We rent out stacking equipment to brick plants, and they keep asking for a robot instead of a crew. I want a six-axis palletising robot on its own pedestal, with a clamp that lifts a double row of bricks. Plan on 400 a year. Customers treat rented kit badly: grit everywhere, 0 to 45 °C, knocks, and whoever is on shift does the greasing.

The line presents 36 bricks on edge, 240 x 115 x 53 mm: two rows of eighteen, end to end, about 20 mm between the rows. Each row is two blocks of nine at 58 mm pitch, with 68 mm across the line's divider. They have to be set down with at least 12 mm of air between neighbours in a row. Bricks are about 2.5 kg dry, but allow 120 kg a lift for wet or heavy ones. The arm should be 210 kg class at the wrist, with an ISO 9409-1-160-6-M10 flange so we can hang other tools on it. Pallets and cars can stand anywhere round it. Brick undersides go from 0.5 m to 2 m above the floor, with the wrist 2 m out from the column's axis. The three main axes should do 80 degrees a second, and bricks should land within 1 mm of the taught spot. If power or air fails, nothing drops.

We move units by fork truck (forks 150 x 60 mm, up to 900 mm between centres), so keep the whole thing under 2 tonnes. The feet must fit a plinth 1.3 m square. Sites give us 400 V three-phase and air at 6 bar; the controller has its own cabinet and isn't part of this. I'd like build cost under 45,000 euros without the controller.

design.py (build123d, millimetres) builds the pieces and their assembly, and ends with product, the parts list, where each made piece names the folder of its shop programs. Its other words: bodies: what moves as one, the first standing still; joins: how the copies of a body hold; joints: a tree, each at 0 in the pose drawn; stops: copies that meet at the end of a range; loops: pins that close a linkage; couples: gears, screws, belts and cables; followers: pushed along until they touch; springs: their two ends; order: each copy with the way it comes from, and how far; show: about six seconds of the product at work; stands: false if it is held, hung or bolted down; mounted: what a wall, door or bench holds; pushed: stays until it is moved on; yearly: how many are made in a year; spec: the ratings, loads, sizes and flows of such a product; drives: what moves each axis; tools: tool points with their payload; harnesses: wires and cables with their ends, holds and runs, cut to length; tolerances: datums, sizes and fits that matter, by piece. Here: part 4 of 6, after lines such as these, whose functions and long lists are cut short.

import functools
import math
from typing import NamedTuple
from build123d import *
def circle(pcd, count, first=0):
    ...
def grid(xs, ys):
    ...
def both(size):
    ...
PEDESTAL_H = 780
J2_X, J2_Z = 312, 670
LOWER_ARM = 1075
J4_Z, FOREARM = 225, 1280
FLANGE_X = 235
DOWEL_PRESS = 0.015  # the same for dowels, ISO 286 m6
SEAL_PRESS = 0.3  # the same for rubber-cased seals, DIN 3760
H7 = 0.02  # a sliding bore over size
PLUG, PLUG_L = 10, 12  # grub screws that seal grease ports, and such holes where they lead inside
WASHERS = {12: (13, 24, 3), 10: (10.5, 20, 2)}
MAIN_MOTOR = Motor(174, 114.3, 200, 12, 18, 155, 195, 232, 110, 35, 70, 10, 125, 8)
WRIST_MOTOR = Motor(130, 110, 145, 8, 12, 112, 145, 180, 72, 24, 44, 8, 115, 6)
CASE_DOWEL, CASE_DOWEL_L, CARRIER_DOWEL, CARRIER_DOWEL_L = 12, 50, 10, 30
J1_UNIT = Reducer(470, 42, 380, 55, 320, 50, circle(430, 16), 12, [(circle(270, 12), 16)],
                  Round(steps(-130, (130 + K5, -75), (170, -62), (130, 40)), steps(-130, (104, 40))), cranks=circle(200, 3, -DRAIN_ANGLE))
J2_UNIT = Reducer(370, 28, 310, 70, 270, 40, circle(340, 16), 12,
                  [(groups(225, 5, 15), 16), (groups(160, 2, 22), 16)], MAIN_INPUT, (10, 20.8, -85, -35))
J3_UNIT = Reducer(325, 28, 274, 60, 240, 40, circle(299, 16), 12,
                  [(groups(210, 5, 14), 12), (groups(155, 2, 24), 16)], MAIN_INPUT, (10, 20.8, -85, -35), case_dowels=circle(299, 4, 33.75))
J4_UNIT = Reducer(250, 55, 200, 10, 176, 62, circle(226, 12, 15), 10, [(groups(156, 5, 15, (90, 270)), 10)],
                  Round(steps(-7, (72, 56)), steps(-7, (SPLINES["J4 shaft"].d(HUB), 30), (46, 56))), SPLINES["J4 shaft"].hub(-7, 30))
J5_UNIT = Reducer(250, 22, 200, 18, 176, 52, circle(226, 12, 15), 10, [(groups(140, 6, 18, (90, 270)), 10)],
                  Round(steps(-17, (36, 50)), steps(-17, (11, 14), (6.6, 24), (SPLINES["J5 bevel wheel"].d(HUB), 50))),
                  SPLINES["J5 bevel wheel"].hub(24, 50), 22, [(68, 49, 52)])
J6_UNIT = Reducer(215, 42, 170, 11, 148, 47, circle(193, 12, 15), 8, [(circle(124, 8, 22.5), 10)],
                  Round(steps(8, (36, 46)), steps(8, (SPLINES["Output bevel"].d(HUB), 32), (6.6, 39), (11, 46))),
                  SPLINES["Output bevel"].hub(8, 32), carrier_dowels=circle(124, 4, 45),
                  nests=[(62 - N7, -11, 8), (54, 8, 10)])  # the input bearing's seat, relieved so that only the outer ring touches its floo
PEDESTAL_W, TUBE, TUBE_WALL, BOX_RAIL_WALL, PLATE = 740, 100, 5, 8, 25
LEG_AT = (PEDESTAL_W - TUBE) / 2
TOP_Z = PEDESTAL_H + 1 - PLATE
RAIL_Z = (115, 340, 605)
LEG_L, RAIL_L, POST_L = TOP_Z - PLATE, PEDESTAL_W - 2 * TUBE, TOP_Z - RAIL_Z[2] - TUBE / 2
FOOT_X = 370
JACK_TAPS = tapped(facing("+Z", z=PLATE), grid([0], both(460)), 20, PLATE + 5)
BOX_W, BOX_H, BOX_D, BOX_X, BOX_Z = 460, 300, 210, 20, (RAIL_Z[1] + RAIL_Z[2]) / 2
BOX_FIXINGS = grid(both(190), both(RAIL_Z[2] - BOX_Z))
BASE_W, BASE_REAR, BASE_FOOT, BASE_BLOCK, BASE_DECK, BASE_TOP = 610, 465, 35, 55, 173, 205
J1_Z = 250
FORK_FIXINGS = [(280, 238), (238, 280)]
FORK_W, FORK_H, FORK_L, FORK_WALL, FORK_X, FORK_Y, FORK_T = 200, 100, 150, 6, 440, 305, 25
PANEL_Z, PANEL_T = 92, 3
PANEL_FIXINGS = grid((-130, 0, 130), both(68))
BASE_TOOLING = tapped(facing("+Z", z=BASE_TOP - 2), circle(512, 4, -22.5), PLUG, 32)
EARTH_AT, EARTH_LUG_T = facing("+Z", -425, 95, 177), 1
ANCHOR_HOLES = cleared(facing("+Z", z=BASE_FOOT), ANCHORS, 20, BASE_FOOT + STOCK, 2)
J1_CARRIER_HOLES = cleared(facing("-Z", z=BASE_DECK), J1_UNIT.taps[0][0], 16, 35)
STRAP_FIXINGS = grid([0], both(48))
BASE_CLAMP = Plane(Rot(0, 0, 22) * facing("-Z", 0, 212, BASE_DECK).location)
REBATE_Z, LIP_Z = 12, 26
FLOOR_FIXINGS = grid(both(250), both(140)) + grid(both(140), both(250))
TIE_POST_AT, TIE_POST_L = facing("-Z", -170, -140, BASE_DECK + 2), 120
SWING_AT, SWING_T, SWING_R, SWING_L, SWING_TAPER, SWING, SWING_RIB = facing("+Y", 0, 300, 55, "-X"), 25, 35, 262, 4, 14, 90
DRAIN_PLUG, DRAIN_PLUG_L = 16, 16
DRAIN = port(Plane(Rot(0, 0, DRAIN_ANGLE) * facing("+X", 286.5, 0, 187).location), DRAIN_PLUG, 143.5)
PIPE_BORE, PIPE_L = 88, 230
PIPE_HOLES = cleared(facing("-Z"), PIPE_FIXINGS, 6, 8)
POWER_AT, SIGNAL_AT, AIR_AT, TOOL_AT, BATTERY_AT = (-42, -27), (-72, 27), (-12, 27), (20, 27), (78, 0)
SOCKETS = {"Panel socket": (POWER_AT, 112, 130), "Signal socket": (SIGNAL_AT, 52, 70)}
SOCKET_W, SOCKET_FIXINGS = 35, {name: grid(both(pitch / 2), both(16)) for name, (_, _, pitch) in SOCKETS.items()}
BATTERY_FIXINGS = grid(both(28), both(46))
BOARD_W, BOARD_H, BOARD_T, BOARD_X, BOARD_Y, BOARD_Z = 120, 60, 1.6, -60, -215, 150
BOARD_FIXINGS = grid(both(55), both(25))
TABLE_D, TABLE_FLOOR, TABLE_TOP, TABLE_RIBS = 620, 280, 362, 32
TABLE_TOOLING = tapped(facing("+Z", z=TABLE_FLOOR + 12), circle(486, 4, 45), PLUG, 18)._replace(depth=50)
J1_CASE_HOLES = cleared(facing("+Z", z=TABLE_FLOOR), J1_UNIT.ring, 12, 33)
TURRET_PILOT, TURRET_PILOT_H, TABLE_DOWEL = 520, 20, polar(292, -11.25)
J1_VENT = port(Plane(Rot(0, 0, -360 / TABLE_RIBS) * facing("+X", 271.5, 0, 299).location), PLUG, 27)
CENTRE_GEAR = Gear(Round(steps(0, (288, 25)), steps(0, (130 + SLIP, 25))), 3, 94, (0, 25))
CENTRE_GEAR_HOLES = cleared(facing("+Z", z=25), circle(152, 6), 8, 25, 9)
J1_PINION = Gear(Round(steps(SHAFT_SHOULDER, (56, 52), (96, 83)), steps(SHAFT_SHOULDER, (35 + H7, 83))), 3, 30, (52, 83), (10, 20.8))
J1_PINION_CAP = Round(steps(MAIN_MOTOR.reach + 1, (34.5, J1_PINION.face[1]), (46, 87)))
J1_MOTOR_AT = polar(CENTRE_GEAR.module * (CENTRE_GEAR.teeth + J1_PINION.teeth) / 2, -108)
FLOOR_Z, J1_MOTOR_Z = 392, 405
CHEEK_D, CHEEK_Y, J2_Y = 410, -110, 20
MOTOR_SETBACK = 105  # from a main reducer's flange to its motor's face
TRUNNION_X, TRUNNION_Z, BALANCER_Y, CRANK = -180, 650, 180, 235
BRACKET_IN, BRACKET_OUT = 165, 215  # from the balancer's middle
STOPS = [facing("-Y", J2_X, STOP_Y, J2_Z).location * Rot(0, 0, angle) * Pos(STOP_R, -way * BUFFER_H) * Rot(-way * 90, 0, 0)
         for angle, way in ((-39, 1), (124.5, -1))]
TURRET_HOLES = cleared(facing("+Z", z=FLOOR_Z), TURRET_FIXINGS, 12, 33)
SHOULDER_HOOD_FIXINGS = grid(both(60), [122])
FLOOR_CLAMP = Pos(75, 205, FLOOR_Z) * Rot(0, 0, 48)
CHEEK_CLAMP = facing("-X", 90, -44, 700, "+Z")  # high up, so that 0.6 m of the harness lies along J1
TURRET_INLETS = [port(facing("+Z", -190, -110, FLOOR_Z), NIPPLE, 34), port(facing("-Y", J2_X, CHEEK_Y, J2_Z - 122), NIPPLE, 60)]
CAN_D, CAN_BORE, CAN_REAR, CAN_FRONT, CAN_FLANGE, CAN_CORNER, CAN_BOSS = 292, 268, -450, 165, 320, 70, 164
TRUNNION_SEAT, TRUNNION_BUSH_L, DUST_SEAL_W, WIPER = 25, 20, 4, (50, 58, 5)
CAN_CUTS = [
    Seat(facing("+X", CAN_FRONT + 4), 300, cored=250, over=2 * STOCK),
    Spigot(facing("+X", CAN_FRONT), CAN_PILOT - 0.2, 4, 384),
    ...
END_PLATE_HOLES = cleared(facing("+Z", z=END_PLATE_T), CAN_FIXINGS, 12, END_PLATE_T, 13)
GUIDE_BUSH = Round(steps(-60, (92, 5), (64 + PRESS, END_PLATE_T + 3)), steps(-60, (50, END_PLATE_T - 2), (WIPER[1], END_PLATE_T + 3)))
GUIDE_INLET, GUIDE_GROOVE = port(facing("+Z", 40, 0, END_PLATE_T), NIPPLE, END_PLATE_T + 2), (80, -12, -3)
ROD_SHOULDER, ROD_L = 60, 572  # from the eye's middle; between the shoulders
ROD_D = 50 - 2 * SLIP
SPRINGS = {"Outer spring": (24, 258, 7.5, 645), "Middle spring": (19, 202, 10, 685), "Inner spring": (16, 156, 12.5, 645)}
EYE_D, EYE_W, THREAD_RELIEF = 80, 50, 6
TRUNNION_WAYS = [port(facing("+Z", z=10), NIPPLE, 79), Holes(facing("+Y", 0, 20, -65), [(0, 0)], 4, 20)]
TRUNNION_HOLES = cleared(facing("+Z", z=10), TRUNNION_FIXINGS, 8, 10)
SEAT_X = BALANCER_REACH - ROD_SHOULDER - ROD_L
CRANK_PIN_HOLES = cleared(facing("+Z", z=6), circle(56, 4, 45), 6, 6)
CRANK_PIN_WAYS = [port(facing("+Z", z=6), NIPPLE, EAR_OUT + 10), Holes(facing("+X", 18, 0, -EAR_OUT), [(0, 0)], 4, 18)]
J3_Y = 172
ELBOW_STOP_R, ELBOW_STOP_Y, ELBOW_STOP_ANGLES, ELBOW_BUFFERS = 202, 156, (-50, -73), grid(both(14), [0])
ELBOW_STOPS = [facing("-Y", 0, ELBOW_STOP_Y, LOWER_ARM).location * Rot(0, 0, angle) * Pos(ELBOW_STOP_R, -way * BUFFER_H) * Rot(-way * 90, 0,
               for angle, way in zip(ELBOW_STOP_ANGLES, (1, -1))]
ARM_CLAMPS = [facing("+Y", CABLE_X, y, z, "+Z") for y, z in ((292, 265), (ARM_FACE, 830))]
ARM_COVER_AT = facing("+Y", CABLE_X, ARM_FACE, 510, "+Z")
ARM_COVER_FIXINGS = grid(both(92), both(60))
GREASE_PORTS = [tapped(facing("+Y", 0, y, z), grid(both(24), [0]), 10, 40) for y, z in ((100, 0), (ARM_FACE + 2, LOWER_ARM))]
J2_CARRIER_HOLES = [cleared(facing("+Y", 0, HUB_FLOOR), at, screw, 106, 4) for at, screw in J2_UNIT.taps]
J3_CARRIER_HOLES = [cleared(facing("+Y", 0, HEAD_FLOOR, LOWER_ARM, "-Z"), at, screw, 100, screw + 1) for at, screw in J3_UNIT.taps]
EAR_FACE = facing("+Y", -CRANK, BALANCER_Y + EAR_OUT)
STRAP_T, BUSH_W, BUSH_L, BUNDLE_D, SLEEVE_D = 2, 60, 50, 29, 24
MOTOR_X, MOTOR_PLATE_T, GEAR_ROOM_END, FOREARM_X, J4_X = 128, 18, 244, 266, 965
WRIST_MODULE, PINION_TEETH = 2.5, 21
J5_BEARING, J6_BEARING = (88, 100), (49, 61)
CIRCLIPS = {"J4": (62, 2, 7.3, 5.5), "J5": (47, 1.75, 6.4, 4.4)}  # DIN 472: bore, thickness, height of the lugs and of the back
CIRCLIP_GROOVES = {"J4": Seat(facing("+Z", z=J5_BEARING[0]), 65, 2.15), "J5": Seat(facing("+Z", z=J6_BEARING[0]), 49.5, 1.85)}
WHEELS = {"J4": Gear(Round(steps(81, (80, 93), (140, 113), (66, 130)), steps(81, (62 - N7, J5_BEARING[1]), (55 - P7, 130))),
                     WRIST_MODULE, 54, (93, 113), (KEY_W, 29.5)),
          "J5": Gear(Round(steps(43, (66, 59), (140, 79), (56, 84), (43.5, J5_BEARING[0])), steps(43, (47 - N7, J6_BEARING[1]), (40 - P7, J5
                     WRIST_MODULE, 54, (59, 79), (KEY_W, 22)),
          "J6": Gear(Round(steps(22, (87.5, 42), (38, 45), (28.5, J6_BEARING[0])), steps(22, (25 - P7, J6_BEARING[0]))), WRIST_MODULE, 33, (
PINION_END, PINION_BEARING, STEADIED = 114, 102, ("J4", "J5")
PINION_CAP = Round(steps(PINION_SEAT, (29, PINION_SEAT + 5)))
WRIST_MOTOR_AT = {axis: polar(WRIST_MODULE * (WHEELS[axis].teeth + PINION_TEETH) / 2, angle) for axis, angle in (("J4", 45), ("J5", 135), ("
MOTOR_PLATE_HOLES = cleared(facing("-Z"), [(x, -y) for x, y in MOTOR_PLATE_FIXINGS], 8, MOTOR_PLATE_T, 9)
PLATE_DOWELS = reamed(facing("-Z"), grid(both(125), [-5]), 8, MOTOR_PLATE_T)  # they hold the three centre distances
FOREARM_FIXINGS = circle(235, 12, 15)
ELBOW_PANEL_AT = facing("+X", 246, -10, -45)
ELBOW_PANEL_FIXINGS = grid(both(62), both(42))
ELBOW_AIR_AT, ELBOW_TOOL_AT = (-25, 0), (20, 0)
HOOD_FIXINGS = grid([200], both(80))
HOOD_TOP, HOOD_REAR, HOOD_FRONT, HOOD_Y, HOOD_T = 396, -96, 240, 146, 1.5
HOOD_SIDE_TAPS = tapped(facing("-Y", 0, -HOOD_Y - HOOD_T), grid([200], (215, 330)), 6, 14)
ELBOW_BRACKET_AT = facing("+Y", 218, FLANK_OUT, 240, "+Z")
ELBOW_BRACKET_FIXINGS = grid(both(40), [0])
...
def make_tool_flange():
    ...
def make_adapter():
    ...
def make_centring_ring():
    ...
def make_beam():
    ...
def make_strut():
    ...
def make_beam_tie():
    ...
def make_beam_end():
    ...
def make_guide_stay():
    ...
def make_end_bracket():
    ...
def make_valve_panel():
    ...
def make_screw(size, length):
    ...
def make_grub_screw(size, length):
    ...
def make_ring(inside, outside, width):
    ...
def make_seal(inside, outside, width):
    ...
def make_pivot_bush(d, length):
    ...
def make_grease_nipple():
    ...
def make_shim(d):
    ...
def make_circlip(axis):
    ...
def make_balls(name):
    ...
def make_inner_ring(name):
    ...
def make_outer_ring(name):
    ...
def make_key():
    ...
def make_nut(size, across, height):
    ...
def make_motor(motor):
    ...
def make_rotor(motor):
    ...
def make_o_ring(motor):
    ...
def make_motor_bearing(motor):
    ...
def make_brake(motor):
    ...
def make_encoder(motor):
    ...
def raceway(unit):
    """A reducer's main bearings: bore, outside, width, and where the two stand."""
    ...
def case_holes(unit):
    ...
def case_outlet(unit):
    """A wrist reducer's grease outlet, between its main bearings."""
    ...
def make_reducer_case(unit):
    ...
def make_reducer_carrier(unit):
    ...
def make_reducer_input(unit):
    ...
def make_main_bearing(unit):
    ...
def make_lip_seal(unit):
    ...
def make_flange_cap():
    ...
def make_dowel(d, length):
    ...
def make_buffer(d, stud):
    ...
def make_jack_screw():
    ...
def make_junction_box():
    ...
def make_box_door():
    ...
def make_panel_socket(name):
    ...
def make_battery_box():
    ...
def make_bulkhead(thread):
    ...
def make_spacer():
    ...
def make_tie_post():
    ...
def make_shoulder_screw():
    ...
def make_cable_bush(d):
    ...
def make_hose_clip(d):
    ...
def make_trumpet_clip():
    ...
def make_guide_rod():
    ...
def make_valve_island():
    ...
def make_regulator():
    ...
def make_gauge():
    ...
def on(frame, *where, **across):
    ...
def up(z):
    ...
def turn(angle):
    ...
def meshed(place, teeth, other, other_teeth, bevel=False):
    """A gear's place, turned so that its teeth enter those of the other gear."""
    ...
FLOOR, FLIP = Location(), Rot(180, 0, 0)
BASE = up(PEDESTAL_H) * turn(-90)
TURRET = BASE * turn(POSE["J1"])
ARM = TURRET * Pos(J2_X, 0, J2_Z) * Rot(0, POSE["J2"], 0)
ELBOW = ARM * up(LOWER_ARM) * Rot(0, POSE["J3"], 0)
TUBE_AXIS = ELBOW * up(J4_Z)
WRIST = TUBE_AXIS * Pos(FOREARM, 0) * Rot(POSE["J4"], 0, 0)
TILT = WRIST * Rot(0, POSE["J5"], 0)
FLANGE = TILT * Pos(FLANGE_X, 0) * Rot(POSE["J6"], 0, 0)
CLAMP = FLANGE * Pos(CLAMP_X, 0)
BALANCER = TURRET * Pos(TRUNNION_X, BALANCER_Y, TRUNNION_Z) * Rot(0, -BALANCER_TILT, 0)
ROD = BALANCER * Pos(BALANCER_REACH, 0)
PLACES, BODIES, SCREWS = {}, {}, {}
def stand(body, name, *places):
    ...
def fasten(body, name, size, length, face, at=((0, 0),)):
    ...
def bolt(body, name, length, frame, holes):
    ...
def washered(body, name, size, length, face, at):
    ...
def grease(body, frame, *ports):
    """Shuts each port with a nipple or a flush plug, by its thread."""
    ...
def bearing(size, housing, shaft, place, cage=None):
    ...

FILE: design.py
def reducer(axis, unit, case, carrier, gear):
    """Each of case, carrier and gear is (body, place)."""
    stand(case[0], f"{axis} reducer case", case[1])
    stand(case[0], f"{axis} main bearing", *[case[1] * up(z) for z in raceway(unit)[3]])
    stand(case[0], f"{axis} lip seal", case[1] * up(unit.flange + unit.nose - 8))
    stand(carrier[0], f"{axis} reducer carrier", carrier[1])
    stand(gear[0], f"{axis} input gear", gear[1])


def servo(axis, body, place, rotor):
    kind, motor = ("Main", MAIN_MOTOR) if axis < "J4" else ("Wrist", WRIST_MOTOR)
    for part in ("stator", "brake", "encoder", "O-ring"):
        stand(body, f"{kind} motor {part}", place)
    stand(f"{axis} rotor", f"{kind} motor rotor", rotor)
    for other, z in (("J4", -24), ("J5", -motor.stator)):
        stand(f"{axis} rotor with {other}" if other < axis else body, f"{kind} motor bearing", place * up(z))
    fasten(body, f"{axis} motor screw", motor.screw, 35 if kind == "Main" else 25, place * up(-motor.flange) * FLIP, circle(motor.pcd, 4, 45))


def switches(body, cylinder, *seats):
    for seat in seats:
        stand(body, "Cylinder switch", cylinder * seat.location)
        fasten(body, "Switch screw", 3, 10, cylinder * seat.location * up(SWITCH_H))


def motor_pinion(axis, place):
    name, cap, motor, length = ("J1 pinion", J1_PINION_CAP, MAIN_MOTOR, 30) if axis == "J1" else ("Pinion", PINION_CAP, WRIST_MOTOR, 20)
    stand(f"{axis} rotor", f"{axis} pinion", place)
    stand(f"{axis} rotor", f"{name} cap", place)
    bolt(f"{axis} rotor", f"{name} screw", length, place, cap_hole(cap, motor))


# pedestal
BOX = on(FLOOR, "-Y", BOX_X, -PEDESTAL_W / 2, BOX_Z)
stand("base", "Foot plate", *[turn(angle) * Pos(FOOT_X, 0) for angle in (0, 180)])
stand("base", "Jack screw", *[Pos(x, y, PLATE) for x in both(FOOT_X) for _, y in JACK_TAPS.at])
stand("base", "Leg", *[turn(angle) * Pos(-LEG_AT, -LEG_AT, PLATE) for angle in range(0, 360, 90)])
RAILS = [(side, z) for z in RAIL_Z for side in range(4) if side == 2 or z == RAIL_Z[0] or side and z == RAIL_Z[2]]
stand("base", "Rail", *[on(turn(90 * side), "+X", -RAIL_L / 2, -LEG_AT, z) for side, z in RAILS])
stand("base", "Box rail", *[on(FLOOR, "+X", -RAIL_L / 2, -LEG_AT, z, across="-Z") for z in RAIL_Z[1:]])
stand("base", "Post", *[turn(angle) * Pos(0, -LEG_AT, TOP_Z - POST_L) for angle in range(0, 360, 90)])
stand("base", "Top plate", up(TOP_Z))
stand("base", "Junction box", BOX)
stand("base", "Box door", BOX * up(BOX_D - 20))
fasten("base", "Box screw", 8, 10, BOX * up(1.5), BOX_FIXINGS)

# base
PANEL = on(BASE, "-X", -BASE_REAR, 0, PANEL_Z)
PANEL_FACE = PANEL * up(PANEL_T)
EARTH = BASE * EARTH_AT.location
BOARD = on(BASE, "-Z", BOARD_X, BOARD_Y, BOARD_Z)
stand("base", "Base", BASE)
bolt("base", "Anchor bolt", 55, BASE, ANCHOR_HOLES)
fasten("base", "Earth screw", 8, 12, EARTH * up(EARTH_LUG_T))
stand("base", "Drain plug", BASE * DRAIN.plane.location * up(-DRAIN_PLUG_L))
for body, frame, holes in (("base", BASE, BASE_TOOLING), ("turret", TURRET, TABLE_TOOLING)):
    stand(body, "Hole plug", *[frame * holes.plane.location * Pos(*at, -PLUG_L) for at in holes.at])
for i, j in grid(both(1), both(1)):
    corner = up(PEDESTAL_H + BASE_BLOCK)
    stand("base", "Fork plate", corner * turn(90 - 90 * i) * (Location() if i == j else up(FORK_T) * FLIP))
    stand("base", "Fork pocket", on(corner, "+Y", i * FORK_X, j * FORK_Y - FORK_L / 2, FORK_T + FORK_H / 2))
    fasten("base", "Fork screw", 16, 50, corner * up(FORK_T), [(i * x, j * y) for x, y in FORK_FIXINGS])
stand("base", "Cable pipe", BASE * up(BASE_DECK - 8))
bolt("base", "Pipe screw", 20, BASE * up(BASE_DECK - 8), PIPE_HOLES)
stand("base", "Pipe bush", on(BASE, "-Z", z=BASE_DECK - 8), BASE * up(BASE_DECK - 8 + PIPE_L))
stand("base", "Base floor", on(BASE, "-Z", z=REBATE_Z))
fasten("base", "Floor screw", 6, 12, on(BASE, "-Z", z=REBATE_Z - PANEL_T), FLOOR_FIXINGS)
stand("base", "Tie post", BASE * TIE_POST_AT.location)
stand("base", "Swing stop screw", BASE * SWING_AT.location)
stand("swing stop", "Swing stop", BASE * SWING_AT.location * up(0.1) * turn(-SWING))
stand("base", "Base panel", PANEL)
fasten("base", "Panel screw", 6, 12, PANEL_FACE, PANEL_FIXINGS)
for name, (at, _, _) in SOCKETS.items():
    stand("base", name, PANEL_FACE * Pos(*at))
    fasten("base", "Socket screw", 4, 8, PANEL * Pos(*at) * FLIP, SOCKET_FIXINGS[name])
stand("base", "Battery box", PANEL_FACE * Pos(*BATTERY_AT))
fasten("base", "Socket screw", 4, 8, PANEL * Pos(*BATTERY_AT) * FLIP, BATTERY_FIXINGS)
stand("base", "Encoder board", BOARD)
stand("base", "Board spacer", *[BOARD * Pos(x, y) * FLIP for x, y in BOARD_FIXINGS])
fasten("base", "Board screw", 3, 10, BOARD * up(BOARD_T), BOARD_FIXINGS)

# J1 and the turret
CENTRE = TURRET * up(J1_Z + 75)
J1_MOTOR = on(TURRET, "-Z", *J1_MOTOR_AT, J1_MOTOR_Z, across="+Y")
J1_ROTOR = meshed(J1_MOTOR * FLIP, J1_PINION.teeth, TURRET * up(J1_MOTOR_Z), CENTRE_GEAR.teeth) * FLIP
reducer("J1", J1_UNIT, ("turret", on(TURRET, "-Z", 0, 0, J1_Z)), ("base", on(BASE, "-Z", 0, 0, J1_Z)), ("centre gear", on(TURRET, "-Z", 0, 0, J1_Z)))
bolt("base", "J1 carrier screw", 50, BASE, J1_CARRIER_HOLES)
stand("turret", "Table", TURRET)
bolt("turret", "J1 case screw", 55, TURRET, J1_CASE_HOLES)
stand("centre gear", "Centre gear", CENTRE)
bolt("centre gear", "Centre gear screw", 25, CENTRE, CENTRE_GEAR_HOLES)
stand("centre gear", "Bearing spacer", CENTRE * up(CENTRE_GEAR.face[1]))
bearing("6826", "turret", "centre gear", TURRET * up(TABLE_TOP))
stand("turret", "Pipe seal", TURRET * up(TABLE_TOP + 20))
stand("turret", "Turret", TURRET)
bolt("turret", "Turret screw", 50, TURRET, TURRET_HOLES)
stand("turret", "Table dowel", TURRET * Pos(*TABLE_DOWEL, TABLE_TOP - 16))
grease("turret", TURRET, J1_VENT, *TURRET_INLETS)
servo("J1", "turret", J1_MOTOR, J1_ROTOR)
motor_pinion("J1", J1_ROTOR)
stand("turret", "Stop buffer", *[TURRET * stop for stop in STOPS])

# J2 and the lower arm
SHOULDER = on(TURRET, "+Y", J2_X, J2_Y, J2_Z)
J2_MOTOR = SHOULDER * up(-MOTOR_SETBACK)
reducer("J2", J2_UNIT, ("turret", SHOULDER), ("lower arm", on(ARM, "+Y", 0, J2_Y)), ("J2 rotor", SHOULDER))
bolt("turret", "J2 case screw", 35, SHOULDER, case_holes(J2_UNIT))
servo("J2", "turret", J2_MOTOR, J2_MOTOR)
fasten("J2 rotor", "J2 input screw", 8, 35, SHOULDER * up(-15))
stand("turret", "Shoulder hood", TURRET * Pos(J2_X, CHEEK_Y, J2_Z + SHOULDER_HOOD_Z))
fasten("turret", "Shoulder hood screw", 6, 12, on(TURRET, "-Y", J2_X, CHEEK_Y - HOOD_T, J2_Z), SHOULDER_HOOD_FIXINGS)
stand("lower arm", "Lower arm", ARM)
stand("lower arm", "Elbow buffer", *[ARM * stop * Pos(*at) for stop in ELBOW_STOPS for at in ELBOW_BUFFERS])
for holes in J2_CARRIER_HOLES:
    bolt("lower arm", "J2 carrier screw", 120, ARM, holes)
for ports in GREASE_PORTS:
    bolt("lower arm", "Grease plug", 25, ARM, ports)
stand("lower arm", "Arm cover", ARM * ARM_COVER_AT.location)
fasten("lower arm", "Arm cover screw", 6, 12, ARM * ARM_COVER_AT.location * up(PANEL_T), ARM_COVER_FIXINGS)

# balancer
CAN_MOUTH = on(BALANCER, "+X", CAN_FRONT)
stand("balancer", "Balancer can", BALANCER)
stand("balancer", "Balancer plate", CAN_MOUTH)
bolt("balancer", "Balancer plate screw", 35, CAN_MOUTH, END_PLATE_HOLES)
stand("balancer", "Guide bush", CAN_MOUTH)
stand("balancer", "Rod wiper", CAN_MOUTH * up(GUIDE_BUSH.inside[1][1]))
stand("balancer", "Balancer cover", on(BALANCER, "-X", CAN_REAR))
fasten("balancer", "Balancer cover screw", 6, 12, on(BALANCER, "-X", CAN_REAR - PANEL_T), CAN_CUTS[-1].at)
for name in SPRINGS:
    stand("balancer", name, on(BALANCER, "+X", SEAT_X))
for side in ("+Y", "-Y"):
    stand("balancer", "Trunnion bush", on(BALANCER, side) * up(CAN_BOSS - DUST_SEAL_W - TRUNNION_BUSH_L))
    stand("balancer", "Trunnion seal", on(BALANCER, side) * up(CAN_BOSS - DUST_SEAL_W))
    pin = on(TURRET, side, TRUNNION_X, BALANCER_Y, TRUNNION_Z) * up(BRACKET_OUT)
    stand("turret", "Trunnion", pin)
    bolt("turret", "Trunnion screw", 25, pin, TRUNNION_HOLES)
    grease("turret", pin, TRUNNION_WAYS[0])
stand("balancer rod", "Balancer rod", on(ROD, "+X", -ROD_SHOULDER))
stand("balancer rod", "Rod eye", on(ROD, "+Y"))
stand("balancer rod", "Eye bush", on(ROD, "+Y", 0, DUST_SEAL_W - EYE_W / 2))
stand("balancer rod", "Eye seal", *[on(ROD, side) * up(EYE_W / 2 - DUST_SEAL_W) for side in ("+Y", "-Y")])
stand("balancer rod", "Spring seat", on(BALANCER, "+X", SEAT_X))
stand("balancer rod", "Seat nut", on(BALANCER, "-X", SEAT_X - 22))
stand("lower arm", "Crank pin", ARM * EAR_FACE.location)
bolt("lower arm", "Crank pin screw", 16, ARM * EAR_FACE.location, CRANK_PIN_HOLES)
grease("lower arm", ARM * EAR_FACE.location, CRANK_PIN_WAYS[0])
grease("balancer", CAN_MOUTH, GUIDE_INLET)

# J3 and the elbow
DRUM = on(ELBOW, "+Y", 0, J3_Y, across="-Z")
J3_MOTOR = DRUM * up(-MOTOR_SETBACK)
GEAR_ROOM = on(TUBE_AXIS, "+X", MOTOR_X)
CHIN = ELBOW * ELBOW_PANEL_AT.location
BRACKET = ELBOW * ELBOW_BRACKET_AT.location
reducer("J3", J3_UNIT, ("forearm", DRUM), ("lower arm", on(ARM, "+Y", 0, J3_Y, LOWER_ARM, across="-Z")), ("J3 rotor", DRUM))
bolt("forearm", "J3 case screw", 45, DRUM, case_holes(J3_UNIT))
stand("forearm", "J3 case dowel", *[DRUM * Pos(*at, -CASE_DOWEL_L / 2) for at in J3_UNIT.case_dowels])
for name, holes in zip(("J3 outer screw", "J3 inner screw"), J3_CARRIER_HOLES):
    bolt("lower arm", name, 100, ARM, holes)
servo("J3", "forearm", J3_MOTOR, J3_MOTOR)

fasten("J3 rotor", "J3 input screw", 8, 35, DRUM * up(-15))
stand("forearm", "Elbow housing", ELBOW)
stand("forearm", "Motor plate", GEAR_ROOM)
bolt("forearm", "Motor plate screw", 25, GEAR_ROOM, MOTOR_PLATE_HOLES)
stand("forearm", "Plate dowel", *[GEAR_ROOM * Pos(x, -y) for x, y in PLATE_DOWELS.at])
grease("forearm", ELBOW, *J3_PORTS, *GEAR_ROOM_PORTS)
stand("forearm", "Elbow hood", ELBOW * up(HOOD_TOP))
fasten("forearm", "Elbow hood screw", 6, 12, ELBOW * up(HOOD_TOP + HOOD_T), HOOD_FIXINGS)
bolt("forearm", "Elbow hood screw", 12, ELBOW * Pos(0, -HOOD_T), HOOD_SIDE_TAPS)
stand("forearm", "Elbow panel", CHIN)
fasten("forearm", "Elbow panel screw", 6, 16, CHIN * up(PANEL_T), ELBOW_PANEL_FIXINGS)
for body, panel, air, tool in (("base", PANEL, AIR_AT, TOOL_AT), ("forearm", CHIN, ELBOW_AIR_AT, ELBOW_TOOL_AT)):
    for name, at in (("Air union", air), ("Tool socket", tool)):
        stand(body, name, panel * Pos(*at, PANEL_T))
        stand(body, f"{name} nut", panel * Pos(*at) * FLIP)
stand("forearm", "Elbow bracket", BRACKET)
fasten("forearm", "Elbow bracket screw", 6, 16, BRACKET * up(BRACKET_T), ELBOW_BRACKET_FIXINGS)
stand("forearm", "Forearm", TUBE_AXIS)
stand("forearm", "Bearing retainer", *[TUBE_AXIS * RETAINER_TAPS.plane.location * Pos(*at) for at in RETAINER_TAPS.at])
bolt("forearm", "Retainer screw", 12, TUBE_AXIS * Pos(-2, 0), RETAINER_TAPS)
washered("forearm", "Forearm", 12, 50, TUBE_AXIS * FOREARM_SPOT_FACE.plane.location, FOREARM_FIXINGS)
stand("forearm", "Shaft seal", on(TUBE_AXIS, "+X", SEAL_X - SHAFT_SEAL[2]))
stand("forearm", "Root seal", on(TUBE_AXIS, "+X", ROOT_SEAL_X - ROOT_SEAL[2]))
grease("forearm", TUBE_AXIS, J4_INLET)
stand("forearm", "Hose clip", on(TUBE_AXIS, "-Z", ROOT_CLIP_X, 0, -CLIP_Z) * turn(55),
      *[TUBE_AXIS * Pos(x, 0, CLIP_Z) * turn(angle) for x, angle in zip(CLIP_X, (0, 0, -20))])

# a clamp holds the harness on each side of J1, J2 and J3
CABLE_CLAMPS = {"base": ("base", BASE * BASE_CLAMP.location), "cheek": ("turret", TURRET * CHEEK_CLAMP.location), "floor": ("turret", TURRET * FLOOR_CLAMP),
                "shin": ("lower arm", ARM * ARM_CLAMPS[0].location), "thigh": ("lower arm", ARM * ARM_CLAMPS[1].location),
                "elbow": ("forearm", BRACKET * ELBOW_CLAMP)}
for name, (body, place) in CABLE_CLAMPS.items():
    stand(body, "Cable bush" if name in ("base", "cheek") else "Sleeve bush", on(place, "+X", -BUSH_L / 2, 0, BUSH_W / 2))
    stand(body, "Cable strap", place * up(BUSH_W))
    fasten(body, *(("Short strap screw", 6, 8) if name == "elbow" else ("Strap screw", 6, 12)), place * up(STRAP_T), STRAP_FIXINGS)

# gear trains of the wrist, from each reducer back to its motor
OUTPUT = on(TILT, "+X", CROSS_X)
FRONT_CROSS = meshed(on(TILT, "+Y", CROSS_X), SMALL_BEVEL[0], OUTPUT, SMALL_BEVEL[0], bevel=True)
IDLER_AXIS = meshed(on(TILT, "+Y", CROSS_X / 2), IDLER.teeth, FRONT_CROSS, SIDE_GEAR.teeth)
REAR_CROSS = meshed(on(TILT, "+Y"), SIDE_GEAR.teeth, IDLER_AXIS, IDLER.teeth)
J6_BEVEL = meshed(on(WRIST, "-X"), SMALL_BEVEL[0], REAR_CROSS, SMALL_BEVEL[0], bevel=True)
J5_WHEEL = on(WRIST, "-Y")
J5_BEVEL = meshed(on(WRIST, "-X"), LARGE_BEVEL[0], J5_WHEEL, LARGE_BEVEL[0], bevel=True)
SHAFT_AXES = {axis: bevel * up(FOREARM - MOTOR_X) * FLIP for axis, bevel in (("J4", J5_BEVEL), ("J5", J5_BEVEL), ("J6", J6_BEVEL))}
WRIST_MOTORS = {axis: GEAR_ROOM * Pos(*WRIST_MOTOR_AT[axis]) * turn(angle) for axis, angle in (("J4", 90), ("J5", 180), ("J6", 270))}
for axis, shaft in SHAFT_AXES.items():
    rotor = meshed(WRIST_MOTORS[axis], PINION_TEETH, shaft, WHEELS[axis].teeth)
    servo(axis, "forearm", WRIST_MOTORS[axis], rotor)
    motor_pinion(axis, rotor)
    stand(f"{axis} shaft", f"{axis} shaft", shaft)
    stand(f"{axis} shaft", f"{axis} wheel", shaft)
    stand(f"{axis} shaft", "Shaft key", shaft * keyseat(*SHAFT_KEYS[axis]).plane.location)
    if axis in CIRCLIPS:
        stand(f"{axis} shaft", f"{axis} wheel circlip", shaft * CIRCLIP_GROOVES[axis].plane.location)
    if axis in STEADIED:
        stand("forearm", "Pinion pin", WRIST_MOTORS[axis])
        stand(f"{axis} rotor", "Pinion bearing", rotor * up(PINION_BEARING))
for body, name, place in (("J5 bevel", "J5 bevel pinion", J5_BEVEL), ("J5 input", "J5 bevel wheel", J5_WHEEL), ("J6 shaft", "J6 bevel pinion", J6_BEVEL),
                          ("rear cross shaft", "Cross bevel", REAR_CROSS), ("front cross shaft", "Cross bevel", FRONT_CROSS), ("J6 input", "Output bevel", OUTPUT)):
    stand(body, name, place)
    (_, shoulder), (seat, _) = BEVELS[name][1][:2]
    stand(body, f"Shim {round(seat)}", place * up(shoulder))
bearing("6011", "forearm", "J4 shaft", GEAR_ROOM * up(130))
bearing("6908", "J4 shaft", "J5 shaft", GEAR_ROOM * up(J5_BEARING[0]))
bearing("3010", "wrist", "J5 bevel", J5_BEVEL * up(50))
bearing("3010", "wrist", "J5 input", J5_WHEEL * up(57))
bearing("3003", "J5 bevel", "J6 shaft", J6_BEVEL * up(32))
for housing, body, place in (("wrist", "rear cross shaft", REAR_CROSS), ("tilt", "front cross shaft", FRONT_CROSS)):
    stand(body, "Bevel key", place * keyseat(*CROSS_KEY).plane.location)
    stand(body, "Side gear", place)
    stand(housing, "Journal", place)
    bearing("6206", housing, body, place * up(42))
    bearing("6005", housing, body, place * up(JOURNAL_Y + 1))
bearing("6005", "J5 shaft", "J6 shaft", GEAR_ROOM * up(J6_BEARING[0]), "J6 shaft with J5")
bearing("6912", "tilt", "wrist", REAR_CROSS * up(JOURNAL_Y))
stand("tilt", "Journal seal", REAR_CROSS * up(LEG_IN))
bearing("6206", "flange", "J6 input", OUTPUT * up(42))
bearing("3003", "idler", "tilt", IDLER_AXIS * up(IDLER_Y))
stand("idler", "Idler", IDLER_AXIS)
stand("tilt", "Idler pin", IDLER_AXIS)

# wrist
J4_CASE, J5_CASE, J6_CASE = on(TUBE_AXIS, "+X", J4_X), on(TILT, "+Y", 0, J5_Y), on(TILT, "+X", J6_X)
TOOL_FACE = on(FLANGE, "+X")
reducer("J4", J4_UNIT, ("forearm", J4_CASE), ("wrist", on(WRIST, "+X", J4_X - FOREARM)), ("J4 shaft", SHAFT_AXES["J4"] * up(J4_X - MOTOR_X)))
reducer("J5", J5_UNIT, ("tilt", J5_CASE), ("wrist", on(WRIST, "+Y", 0, J5_Y)), ("J5 input", J5_WHEEL * up(-J5_Y) * FLIP))
reducer("J6", J6_UNIT, ("tilt", J6_CASE), ("flange", TOOL_FACE * up(J6_X - FLANGE_X)), ("J6 input", OUTPUT * up(J6_X - CROSS_X)))
bolt("forearm", "J4 case screw", 65, J4_CASE, case_holes(J4_UNIT))
stand("wrist", "Wrist body", WRIST)
stand("wrist", "Quill", J5_BEVEL)
fasten("wrist", "J4 carrier screw", 10, 55, WRIST * WRIST_SPOT_FACE.plane.location, J4_CARRIER_HOLES.at)
bolt("wrist", "J5 carrier screw", 80, on(WRIST, "+Y", 0, J5_Y), J5_CARRIER_HOLES)
fasten("J5 input", "J5 input screw", 6, 20, J5_WHEEL * up(118))
stand("tilt", "Tilt housing", TILT)
stand("tilt", "J5 cover", J5_CASE * FLIP)
washered("tilt", "J5 case", 10, 45, J5_CASE * FLIP * J5_COVER_HOLES.plane.location, J5_UNIT.ring)
grease("wrist", WRIST, *WRIST_PORTS)
grease("tilt", TILT, *TILT_PORTS)
grease("tilt", J5_CASE * FLIP, J5_INLET)
for body, frame, unit in (("forearm", J4_CASE, J4_UNIT), ("tilt", J5_CASE, J5_UNIT), ("tilt", J6_CASE, J6_UNIT)):
    grease(body, frame, case_outlet(unit))
stand("tilt", "Side cover", on(TILT, "+Y", 0, LEG_OUT))
fasten("tilt", "Side cover screw", 5, 16, on(TILT, "+Y", 0, LEG_OUT + SIDE_COVER_T), SIDE_COVER_FIXINGS)
bolt("tilt", "J6 case screw", 45, J6_CASE, case_holes(J6_UNIT))
fasten("J6 input", "J6 input screw", 6, 16, OUTPUT * up(89))
stand("flange", "Tool flange", TOOL_FACE * up(-18))
stand("flange", "Flange cap", TOOL_FACE * up(-17))
bolt("flange", "J6 carrier screw", 25, TOOL_FACE * up(-18), TOOL_FLANGE_HOLES)
stand("flange", "J6 carrier dowel", *[TOOL_FACE * Pos(*at, -18 - CARRIER_DOWEL_L / 2) for at in J6_UNIT.carrier_dowels])

# brick clamp: eighteen hangers part along the guide rods; each grips two bricks by their ends
VALVES, REGULATOR = (on(FLANGE, "-X", ADAPTER_T, *at, across="-Y") for at in (VALVE_AT, REGULATOR_AT))
HALVES = {"near": CLAMP, "far": CLAMP * turn(180)}
ROWS = {"inner": turn(180), "outer": turn(0)}
DRAWN_FROM = {n: n + 1 for n in range(BRICKS - 1, 0, -1)} | {n: n - 1 for n in range(BRICKS + 2, 2 * BRICKS + 1)}  # each sliding hanger's inner neighbour
HANGERS = {n: (f"hanger {n}" if n in DRAWN_FROM else "flange", CLAMP * Pos(0, y)) for n, y in enumerate(HANGER_YS, 1)}
PUSHERS = {f"{half} pusher": HANGERS[n][0] for half, n in zip(HALVES, (2 * BRICKS, 1))}
JAWS = {f"{row} jaw {n}": (row, body, frame * side) for n, (body, frame) in HANGERS.items() for row, side in ROWS.items()}


def outward(frame, x=0, y=0, z=0):
    """A place on the clamp that looks along its beams, with its own y up."""
    return on(frame, "+Y", x, y, z, across="-X")


def finger(body, face, *pads):
    stand(body, "Finger", face)
    fasten(body, "Finger screw", 5, 12, face * up(FINGER_T), FINGER_FIXINGS)
    stand(body, "Grip pad", *[face * Pos(0, PAD_Z, z) for z in pads])


stand("flange", "Adapter", TOOL_FACE)
stand("flange", "Centring ring", TOOL_FACE)
stand("flange", "Tool dowel", TOOL_FACE * Pos(*TOOL_DOWEL[0], -10))
bolt("flange", "Adapter screw", 30, TOOL_FACE, ADAPTER_HOLES)
stand("flange", "Strut", *[on(FLANGE, "+X", ADAPTER_T, y, BEAM_Z) for y in both(STRUT_Y)])
stand("flange", "Beam", *[on(CLAMP, "+Y", x, -BEAM_L / 2, BEAM_Z) for x in both(BEAM_X)])
stand("flange", "Beam tie", *[on(CLAMP, "+X", -TIE_L / 2, y, BEAM_Z) for y in both(STRUT_Y)])
stand("flange", "Guide stay", *[outward(CLAMP, x, -FRAME_T / 2) for x in both(BEAM_X)])
stand("flange", "Guide rod", *[on(CLAMP, "+Y", x, -GUIDE_L / 2, z) for x, z in GUIDES])
for name, strut in zip(("Trumpet clip", "Tube clip"), PLACES["Strut"]):
    stand("flange", name, strut * HOSE_CLIP_TAP.plane.location)
stand("flange", "Valve panel", TOOL_FACE * up(ADAPTER_T))
fasten("flange", "Valve panel screw", 6, 16, TOOL_FACE * up(ADAPTER_T + VALVE_PANEL_T), VALVE_PANEL_TAPS.at)
stand("flange", "Regulator", REGULATOR)
stand("flange", "Gauge", *[REGULATOR * Pos(x, 0, REGULATOR_T) for x in REGULATOR_XS])
fasten("flange", "Regulator screw", 5, 12, REGULATOR * up(6), REGULATOR_FIXINGS)
stand("flange", "Valve island", VALVES)
fasten("flange", "Valve screw", 5, 12, VALVES * up(6), VALVE_FIXINGS)
for frame, (body, leader) in zip(HALVES.values(), PUSHERS.items()):
    stand("flange", "Beam end", outward(frame, 0, BEAM_L / 2))
    for x, z in GUIDES:
        stand("flange", "Guide rod washer", outward(frame, x, GUIDE_L / 2, z))
        fasten("flange", "Guide rod screw", 10, 25, outward(frame, x, GUIDE_L / 2 + 3, z))
    upright, cheek = outward(frame, 0, END_Y - END_T), outward(frame, 0, END_Y + END_ARM_L)
    stand("flange", "End bracket", upright)
    stand("flange", "End arm", outward(frame, 0, END_Y, END_ARM_Z))
    fasten("flange", "End arm screw", 8, 35, on(frame, "-Y", 0, BEAM_L / 2, END_ARM_Z), END_ARM_FIXINGS)
    stand("flange", "End cheek", cheek)
    fasten("flange", "End cheek screw", 8, 25, cheek * Pos(0, END_ARM_Z, END_T), END_ARM_FIXINGS)
    for (name, (unit, y)), face in zip(SPREADERS.items(), (upright * Rot(0, 180, 0), cheek * up(END_T))):
        stand("flange", f"{name} cylinder", outward(frame, 0, y, unit.z))
        stand(body, f"{name} rod", outward(frame, 0, y, unit.z))
        fasten("flange", f"{name} cylinder screw", unit.screw, 25, face * Pos(0, unit.z), unit.fixings)
    switches("flange", PLACES["Spread cylinder"][-1], *SPREAD_SWITCHES)
    stand(body, "Pusher", outward(frame, 0, PUSHER_Y))
    eye = outward(frame, 0, PUSHER_Y + PUSHER_T / 2) * Pos(*DRAW_EYE)
    stand(leader, "Eye bolt", eye)
    stand(body, "Draw pin", on(eye, "+X", -PUSHER_W / 2))
for n, (body, frame) in HANGERS.items():
    frame *= turn(180 * (n - 1))  # every other hanger is turned round, so that its slot meets its neighbour's pin
    hanger = on(frame, "-Y")
    stand(body, "Hanger", hanger)
    stand(body, "Linear bush", *[hanger * Pos(*at) for at in GUIDES])
    finger(body, on(frame, "-X", FINGER_T / 2, across="-Y"), FINGER_T, -PAD_T)
    if n + 1 in HANGERS:
        link = hanger * Pos(LINK_X, LINK_Z) * Rot(0, 180 * n, 0)
        stand(body, "Link pin", link * up(HANGER_WEB / 2))
        fasten(body, "Link screw", 6, 16, link * FLIP * up(HANGER_WEB / 2))
for jaw, (row, body, frame) in JAWS.items():
    riser = frame * GRIP_PORT.location * up(-G_DEPTH)
    stand(body, "Grip cylinder", frame)
    fasten(body, "Grip cylinder screw", 6, 12, frame * up(FOOT_Z + FOOT_T), GRIP_FIXINGS)
    stand(body, f"{row.title()} riser", riser)
    stand(body, "Branch fitting", riser * up(RISERS[row] - G_DEPTH) * ROWS[row] * turn(45))
    stand(jaw, "Grip slide", frame)
    finger(jaw, on(frame, "+X", JAW_X), -PAD_T)
    stand(body, "Brick", frame * Pos(BRICK_X, 0, BRICK_Z))  # held by friction and left behind when the jaws open


def outlet(n, row, side):
    """The number of a hanger's fitting in a row, and the mouth on its near (1) or far (-1) side."""
    number = len(ROWS) * (n - 1) + list(ROWS).index(row)
    return number + 1, PLACES["Branch fitting"][number] * Pos(side * BRANCH_PORT, 0, BRANCH_H)


LAST_OUTLETS = [(HANGERS[n][0], *outlet(n, row, side)) for n, side in ((1, 1), (2 * BRICKS, -1)) for row in ROWS]
for body, _, mouth in LAST_OUTLETS:
    stand(body, "Tube plug", mouth)

UNITS = {"J1": J1_UNIT, "J2": J2_UNIT, "J3": J3_UNIT, "J4": J4_UNIT, "J5": J5_UNIT, "J6": J6_UNIT}


def placed(name, piece):
    return [place * piece for place in PLACES[name]]


def screws(name):
    return placed(name, make_screw(*SCREWS[name]))


if __name__ == "__main__":
    assembly = Compound(children=[
        *placed("Foot plate", make_foot_plate()),  # Foot plate
        *placed("Jack screw", make_jack_screw()),  # Jack screw
        *placed("Leg", make_leg()),  # Leg
        *placed("Rail", make_rail()),  # Rail
        *placed("Box rail", make_box_rail()),  # Box rail
        *placed("Post", make_post()),  # Post
        *placed("Top plate", make_top_plate()),  # Top plate
        *placed("Junction box", make_junction_box()),  # Junction box
        *placed("Box door", make_box_door()),  # Box door
        *screws("Box screw"),  # Box screw
        *placed("Base", make_base()),  # Base
        *screws("Anchor bolt"),  # Anchor bolt
        *screws("Earth screw"),  # Earth screw
        *placed("Hole plug", make_grub_screw(PLUG, PLUG_L)),  # Hole plug
        *placed("Port plug", make_grub_screw(PLUG, PLUG_L)),  # Port plug
        *placed("Drain plug", make_grub_screw(DRAIN_PLUG, DRAIN_PLUG_L)),  # Drain plug
        *placed("Grease nipple", make_grease_nipple()),  # Grease nipple
        *placed("Fork plate", make_fork_plate()),  # Fork plate
        *placed("Fork pocket", make_fork_pocket()),  # Fork pocket
        *screws("Fork screw"),  # Fork screw
        *placed("Cable pipe", make_cable_pipe()),  # Cable pipe
        *screws("Pipe screw"),  # Pipe screw
        *placed("Pipe bush", make_pipe_bush()),  # Pipe bush
        *placed("Base floor", make_base_floor()),  # Base floor
        *screws("Floor screw"),  # Floor screw
        *placed("Tie post", make_tie_post()),  # Tie post
        *placed("Swing stop", make_swing_stop()),  # Swing stop
        *placed("Swing stop screw", make_shoulder_screw()),  # Swing stop screw
        *placed("Base panel", make_base_panel()),  # Base panel
        *screws("Panel screw"),  # Panel screw
        *placed("Panel socket", make_panel_socket("Panel socket")),  # Panel socket
        *placed("Signal socket", make_panel_socket("Signal socket")),  # Signal socket
        *screws("Socket screw"),  # Socket screw
        *placed("Battery box", make_battery_box()),  # Battery box
        *placed("Encoder board", make_encoder_board()),  # Encoder board
        *placed("Board spacer", make_spacer()),  # Board spacer
        *screws("Board screw"),  # Board screw
        *placed("J1 reducer case", make_reducer_case(J1_UNIT)),  # J1 reducer case
        *placed("J1 main bearing", make_main_bearing(J1_UNIT)),  # J1 main bearing
        *placed("J1 lip seal", make_lip_seal(J1_UNIT)),  # J1 lip seal
        *placed("J1 reducer carrier", make_reducer_carrier(J1_UNIT)),  # J1 reducer carrier
        *placed("J1 input gear", make_reducer_input(J1_UNIT)),  # J1 input gear
        *screws("J1 carrier screw"),  # J1 carrier screw
        *placed("Table", make_table()),  # Table
        *screws("J1 case screw"),  # J1 case screw
        *placed("Centre gear", make_centre_gear()),  # Centre gear
        *screws("Centre gear screw"),  # Centre gear screw
        *placed("Bearing spacer", make_bearing_spacer()),  # Bearing spacer
        *placed("Bearing 6826 outer ring", make_outer_ring("6826")),  # Bearing 6826 outer ring
        *placed("Bearing 6826 balls", make_balls("6826")),  # Bearing 6826 balls
        *placed("Bearing 6826 inner ring", make_inner_ring("6826")),  # Bearing 6826 inner ring
        *placed("Pipe seal", make_seal(100, 120, 10)),  # Pipe seal
        *placed("Turret", make_turret()),  # Turret
        *screws("Turret screw"),  # Turret screw
        *placed("Table dowel", make_dowel(12, 28)),  # Table dowel
        *placed("Main motor stator", make_motor(MAIN_MOTOR)),  # Main motor stator
        *placed("Main motor brake", make_brake(MAIN_MOTOR)),  # Main motor brake
        *placed("Main motor encoder", make_encoder(MAIN_MOTOR)),  # Main motor encoder
        *placed("Main motor O-ring", make_o_ring(MAIN_MOTOR)),  # Main motor O-ring
        *placed("Main motor rotor", make_rotor(MAIN_MOTOR)),  # Main motor rotor
        *placed("Main motor bearing", make_motor_bearing(MAIN_MOTOR)),  # Main motor bearing
        *screws("J1 motor screw"),  # J1 motor screw

        *placed("J1 pinion", make_j1_pinion()),  # J1 pinion
        *placed("J1 pinion cap", make_j1_pinion_cap()),  # J1 pinion cap
        *screws("J1 pinion screw"),  # J1 pinion screw
        *placed("Stop buffer", make_buffer(50, 10)),  # Stop buffer
        *placed("Elbow buffer", make_buffer(25, 8)),  # Elbow buffer
        *placed("J2 reducer case", make_reducer_case(J2_UNIT)),  # J2 reducer case
        *placed("J2 main bearing", make_main_bearing(J2_UNIT)),  # J2 main bearing
        *placed("J2 lip seal", make_lip_seal(J2_UNIT)),  # J2 lip seal
        *placed("J2 reducer carrier", make_reducer_carrier(J2_UNIT)),  # J2 reducer carrier
        *placed("J2 input gear", make_reducer_input(J2_UNIT)),  # J2 input gear
        *screws("J2 case screw"),  # J2 case screw
        *screws("J2 motor screw"),  # J2 motor screw
        *screws("J2 input screw"),  # J2 input screw
        *placed("Shoulder hood", make_shoulder_hood()),  # Shoulder hood
        *screws("Shoulder hood screw"),  # Shoulder hood screw
        *placed("Lower arm", make_lower_arm()),  # Lower arm
        *screws("J2 carrier screw"),  # J2 carrier screw
        *screws("Grease plug"),  # Grease plug
        *placed("Arm cover", make_arm_cover()),  # Arm cover
        *screws("Arm cover screw"),  # Arm cover screw
        *placed("Balancer can", make_balancer_can()),  # Balancer can
        *placed("Balancer plate", make_balancer_plate()),  # Balancer plate
        *screws("Balancer plate screw"),  # Balancer plate screw
        *placed("Guide bush", make_guide_bush()),  # Guide bush
        *placed("Rod wiper", make_ring(ROD_D, WIPER[1] + SEAL_PRESS, WIPER[2])),  # Rod wiper
        *placed("Balancer cover", make_balancer_cover()),  # Balancer cover
        *screws("Balancer cover screw"),  # Balancer cover screw
        *placed("Outer spring", make_outer_spring()),  # Outer spring
        *placed("Middle spring", make_middle_spring()),  # Middle spring
        *placed("Inner spring", make_inner_spring()),  # Inner spring
        *placed("Trunnion bush", make_pivot_bush(40, TRUNNION_BUSH_L)),  # Trunnion bush
        *placed("Trunnion seal", make_seal(40, 48, DUST_SEAL_W)),  # Trunnion seal
        *placed("Trunnion", make_trunnion()),  # Trunnion
        *screws("Trunnion screw"),  # Trunnion screw
        *placed("Balancer rod", make_balancer_rod()),  # Balancer rod
        *placed("Rod eye", make_rod_eye()),  # Rod eye
        *placed("Eye bush", make_pivot_bush(36, EYE_W - 2 * DUST_SEAL_W)),  # Eye bush
        *placed("Eye seal", make_seal(36, 44, DUST_SEAL_W)),  # Eye seal
        *placed("Spring seat", make_spring_seat()),  # Spring seat
        *placed("Seat nut", make_nut(36, 55, 29)),  # Seat nut
        *placed("Crank pin", make_crank_pin()),  # Crank pin
        *screws("Crank pin screw"),  # Crank pin screw
        *placed("J3 reducer case", make_reducer_case(J3_UNIT)),  # J3 reducer case
        *placed("J3 main bearing", make_main_bearing(J3_UNIT)),  # J3 main bearing
        *placed("J3 lip seal", make_lip_seal(J3_UNIT)),  # J3 lip seal
        *placed("J3 reducer carrier", make_reducer_carrier(J3_UNIT)),  # J3 reducer carrier
        *placed("J3 input gear", make_reducer_input(J3_UNIT)),  # J3 input gear
        *screws("J3 case screw"),  # J3 case screw
        *placed("J3 case dowel", make_dowel(CASE_DOWEL + DOWEL_PRESS, CASE_DOWEL_L)),  # J3 case dowel
        *screws("J3 outer screw"),  # J3 outer screw
        *screws("J3 inner screw"),  # J3 inner screw
        *screws("J3 motor screw"),  # J3 motor screw
        *screws("J3 input screw"),  # J3 input screw
        *placed("Elbow housing", make_elbow_housing()),  # Elbow housing
        *placed("Motor plate", make_motor_plate()),  # Motor plate
        *screws("Motor plate screw"),  # Motor plate screw
        *placed("Plate dowel", make_dowel(8, 30)),  # Plate dowel
        *placed("Elbow hood", make_elbow_hood()),  # Elbow hood
        *screws("Elbow hood screw"),  # Elbow hood screw
        *placed("Elbow panel", make_elbow_panel()),  # Elbow panel
        *screws("Elbow panel screw"),  # Elbow panel screw
        *placed("Air union", make_bulkhead(20)),  # Air union
        *placed("Air union nut", make_nut(20, 24, 5)),  # Air union nut
        *placed("Tool socket", make_bulkhead(16)),  # Tool socket
        *placed("Tool socket nut", make_nut(16, 20, 5)),  # Tool socket nut
        *placed("Elbow bracket", make_elbow_bracket()),  # Elbow bracket
        *screws("Elbow bracket screw"),  # Elbow bracket screw
        *placed("Forearm", make_forearm()),  # Forearm
        *placed("Bearing retainer", make_ring(6.6, 22, 2)),  # Bearing retainer
        *screws("Retainer screw"),  # Retainer screw
        *screws("Forearm screw"),  # Forearm screw
        *placed("Forearm washer", make_ring(*WASHERS[12])),  # Forearm washer
        *placed("Shaft seal", make_seal(*SHAFT_SEAL)),  # Shaft seal
        *placed("Root seal", make_seal(*ROOT_SEAL)),  # Root seal
        *placed("Hose clip", make_hose_clip(HOSE_D)),  # Hose clip
        *placed("Cable bush", make_cable_bush(BUNDLE_D)),  # Cable bush
        *placed("Cable strap", make_cable_strap()),  # Cable strap
        *screws("Strap screw"),  # Strap screw
        *placed("Sleeve bush", make_cable_bush(SLEEVE_D)),  # Sleeve bush
        *screws("Short strap screw"),  # Short strap screw
        *placed("Wrist motor stator", make_motor(WRIST_MOTOR)),  # Wrist motor stator
        *placed("Wrist motor brake", make_brake(WRIST_MOTOR)),  # Wrist motor brake
        *placed("Wrist motor encoder", make_encoder(WRIST_MOTOR)),  # Wrist motor encoder
        *placed("Wrist motor O-ring", make_o_ring(WRIST_MOTOR)),  # Wrist motor O-ring
        *placed("Wrist motor rotor", make_rotor(WRIST_MOTOR)),  # Wrist motor rotor
        *placed("Wrist motor bearing", make_motor_bearing(WRIST_MOTOR)),  # Wrist motor bearing
        *screws("J4 motor screw"),  # J4 motor screw
        *placed("J4 pinion", make_j4_pinion()),  # J4 pinion
        *placed("Pinion cap", make_pinion_cap()),  # Pinion cap
        *screws("Pinion screw"),  # Pinion screw
        *placed("J4 shaft", make_j4_shaft()),  # J4 shaft
        *placed("J4 wheel", make_j4_wheel()),  # J4 wheel
        *placed("Shaft key", make_key()),  # Shaft key
        *placed("J4 wheel circlip", make_circlip("J4")),  # J4 wheel circlip
        *placed("J5 wheel circlip", make_circlip("J5")),  # J5 wheel circlip
        *placed("Pinion pin", make_pinion_pin()),  # Pinion pin
        *placed("Pinion bearing", make_ring(25 + H7, 32, PINION_END - PINION_BEARING)),  # Pinion bearing
        *screws("J5 motor screw"),  # J5 motor screw
        *placed("J5 pinion", make_j5_pinion()),  # J5 pinion
        *placed("J5 shaft", make_j5_shaft()),  # J5 shaft
        *placed("J5 wheel", make_j5_wheel()),  # J5 wheel
        *screws("J6 motor screw"),  # J6 motor screw
        *placed("J6 pinion", make_j6_pinion()),  # J6 pinion
        *placed("J6 shaft", make_j6_shaft()),  # J6 shaft
        *placed("J6 wheel", make_j6_wheel()),  # J6 wheel
        *placed("J5 bevel pinion", make_j5_bevel_pinion()),  # J5 bevel pinion
        *placed("J5 bevel wheel", make_j5_bevel_wheel()),  # J5 bevel wheel
        *placed("Bevel key", make_key()),  # Bevel key
        *placed("J6 bevel pinion", make_j6_bevel_pinion()),  # J6 bevel pinion
        *placed("Cross bevel", make_cross_bevel()),  # Cross bevel
        *placed("Output bevel", make_output_bevel()),  # Output bevel
        *placed("Shim 17", make_shim(17)),  # Shim 17
        *placed("Shim 30", make_shim(30)),  # Shim 30
        *placed("Shim 50", make_shim(50)),  # Shim 50
        *placed("Bearing 6011 outer ring", make_outer_ring("6011")),  # Bearing 6011 outer ring
        *placed("Bearing 6011 balls", make_balls("6011")),  # Bearing 6011 balls
        *placed("Bearing 6011 inner ring", make_inner_ring("6011")),  # Bearing 6011 inner ring
        *placed("Bearing 6908 outer ring", make_outer_ring("6908")),  # Bearing 6908 outer ring
        *placed("Bearing 6908 balls", make_balls("6908")),  # Bearing 6908 balls
        *placed("Bearing 6908 inner ring", make_inner_ring("6908")),  # Bearing 6908 inner ring
        *placed("Bearing 3010 outer ring", make_outer_ring("3010")),  # Bearing 3010 outer ring
        *placed("Bearing 3010 balls", make_balls("3010")),  # Bearing 3010 balls
        *placed("Bearing 3010 inner ring", make_inner_ring("3010")),  # Bearing 3010 inner ring
        *placed("Bearing 3003 outer ring", make_outer_ring("3003")),  # Bearing 3003 outer ring
        *placed("Bearing 3003 balls", make_balls("3003")),  # Bearing 3003 balls
        *placed("Bearing 3003 inner ring", make_inner_ring("3003")),  # Bearing 3003 inner ring
        *placed("Side gear", make_side_gear()),  # Side gear
        *placed("Journal", make_journal()),  # Journal
        *placed("Journal seal", make_seal(*JOURNAL_SEAL)),  # Journal seal
        *placed("Bearing 6206 outer ring", make_outer_ring("6206")),  # Bearing 6206 outer ring
        *placed("Bearing 6206 balls", make_balls("6206")),  # Bearing 6206 balls
        *placed("Bearing 6206 inner ring", make_inner_ring("6206")),  # Bearing 6206 inner ring
        *placed("Bearing 6005 outer ring", make_outer_ring("6005")),  # Bearing 6005 outer ring
        *placed("Bearing 6005 balls", make_balls("6005")),  # Bearing 6005 balls
        *placed("Bearing 6005 inner ring", make_inner_ring("6005")),  # Bearing 6005 inner ring
        *placed("Bearing 6912 outer ring", make_outer_ring("6912")),  # Bearing 6912 outer ring
        *placed("Bearing 6912 balls", make_balls("6912")),  # Bearing 6912 balls
        *placed("Bearing 6912 inner ring", make_inner_ring("6912")),  # Bearing 6912 inner ring
        *placed("Idler", make_idler()),  # Idler
        *placed("Idler pin", make_idler_pin()),  # Idler pin
        *placed("J4 reducer case", make_reducer_case(J4_UNIT)),  # J4 reducer case
        *placed("J4 main bearing", make_main_bearing(J4_UNIT)),  # J4 main bearing
        *placed("J4 lip seal", make_lip_seal(J4_UNIT)),  # J4 lip seal
        *placed("J4 reducer carrier", make_reducer_carrier(J4_UNIT)),  # J4 reducer carrier
        *placed("J4 input gear", make_reducer_input(J4_UNIT)),  # J4 input gear
        *placed("J5 reducer case", make_reducer_case(J5_UNIT)),  # J5 reducer case
        *placed("J5 main bearing", make_main_bearing(J5_UNIT)),  # J5 main bearing
        *placed("J5 lip seal", make_lip_seal(J5_UNIT)),  # J5 lip seal
        *placed("J5 reducer carrier", make_reducer_carrier(J5_UNIT)),  # J5 reducer carrier
        *placed("J5 input gear", make_reducer_input(J5_UNIT)),  # J5 input gear
        *placed("J6 reducer case", make_reducer_case(J6_UNIT)),  # J6 reducer case
        *placed("J6 main bearing", make_main_bearing(J6_UNIT)),  # J6 main bearing
        *placed("J6 lip seal", make_lip_seal(J6_UNIT)),  # J6 lip seal
        *placed("J6 reducer carrier", make_reducer_carrier(J6_UNIT)),  # J6 reducer carrier
        *placed("J6 input gear", make_reducer_input(J6_UNIT)),  # J6 input gear
        *screws("J4 case screw"),  # J4 case screw
        *placed("Wrist body", make_wrist_body()),  # Wrist body
        *placed("Quill", make_quill()),  # Quill
        *screws("J4 carrier screw"),  # J4 carrier screw
        *screws("J5 carrier screw"),  # J5 carrier screw
        *screws("J5 input screw"),  # J5 input screw
        *placed("Tilt housing", make_tilt_housing()),  # Tilt housing
        *placed("J5 cover", make_j5_cover()),  # J5 cover
        *screws("J5 case screw"),  # J5 case screw
        *placed("J5 case washer", make_ring(*WASHERS[10])),  # J5 case washer
        *placed("Side cover", make_side_cover()),  # Side cover
        *screws("Side cover screw"),  # Side cover screw
        *screws("J6 case screw"),  # J6 case screw
        *screws("J6 input screw"),  # J6 input screw
        *placed("Tool flange", make_tool_flange()),  # Tool flange
        *placed("Flange cap", make_flange_cap()),  # Flange cap
        *screws("J6 carrier screw"),  # J6 carrier screw
        *placed("J6 carrier dowel", make_dowel(CARRIER_DOWEL + DOWEL_PRESS, CARRIER_DOWEL_L)),  # J6 carrier dowel
        *placed("Adapter", make_adapter()),  # Adapter
        *placed("Centring ring", make_centring_ring()),  # Centring ring
        *placed("Tool dowel", make_dowel(10, 20)),  # Tool dowel
        *screws("Adapter screw"),  # Adapter screw
        *placed("Strut", make_strut()),  # Strut
        *placed("Trumpet clip", make_trumpet_clip()),  # Trumpet clip
        *placed("Tube clip", make_hose_clip(TUBES_D)),  # Tube clip
        *placed("Beam", make_beam()),  # Beam
        *placed("Beam tie", make_beam_tie()),  # Beam tie
        *placed("Guide stay", make_guide_stay()),  # Guide stay
        *placed("Guide rod", make_guide_rod()),  # Guide rod
        *placed("Beam end", make_beam_end()),  # Beam end
        *placed("Guide rod washer", make_ring(11, 34, 3)),  # Guide rod washer
        *screws("Guide rod screw"),  # Guide rod screw
        *placed("Valve panel", make_valve_panel()),  # Valve panel
        *screws("Valve panel screw"),  # Valve panel screw
        *placed("Regulator", make_regulator()),  # Regulator
        *placed("Gauge", make_gauge()),  # Gauge
        *screws("Regulator screw"),  # Regulator screw
        *placed("Valve island", make_valve_island()),  # Valve island
        *screws("Valve screw"),  # Valve screw
        *placed("End bracket", make_end_bracket()),  # End bracket
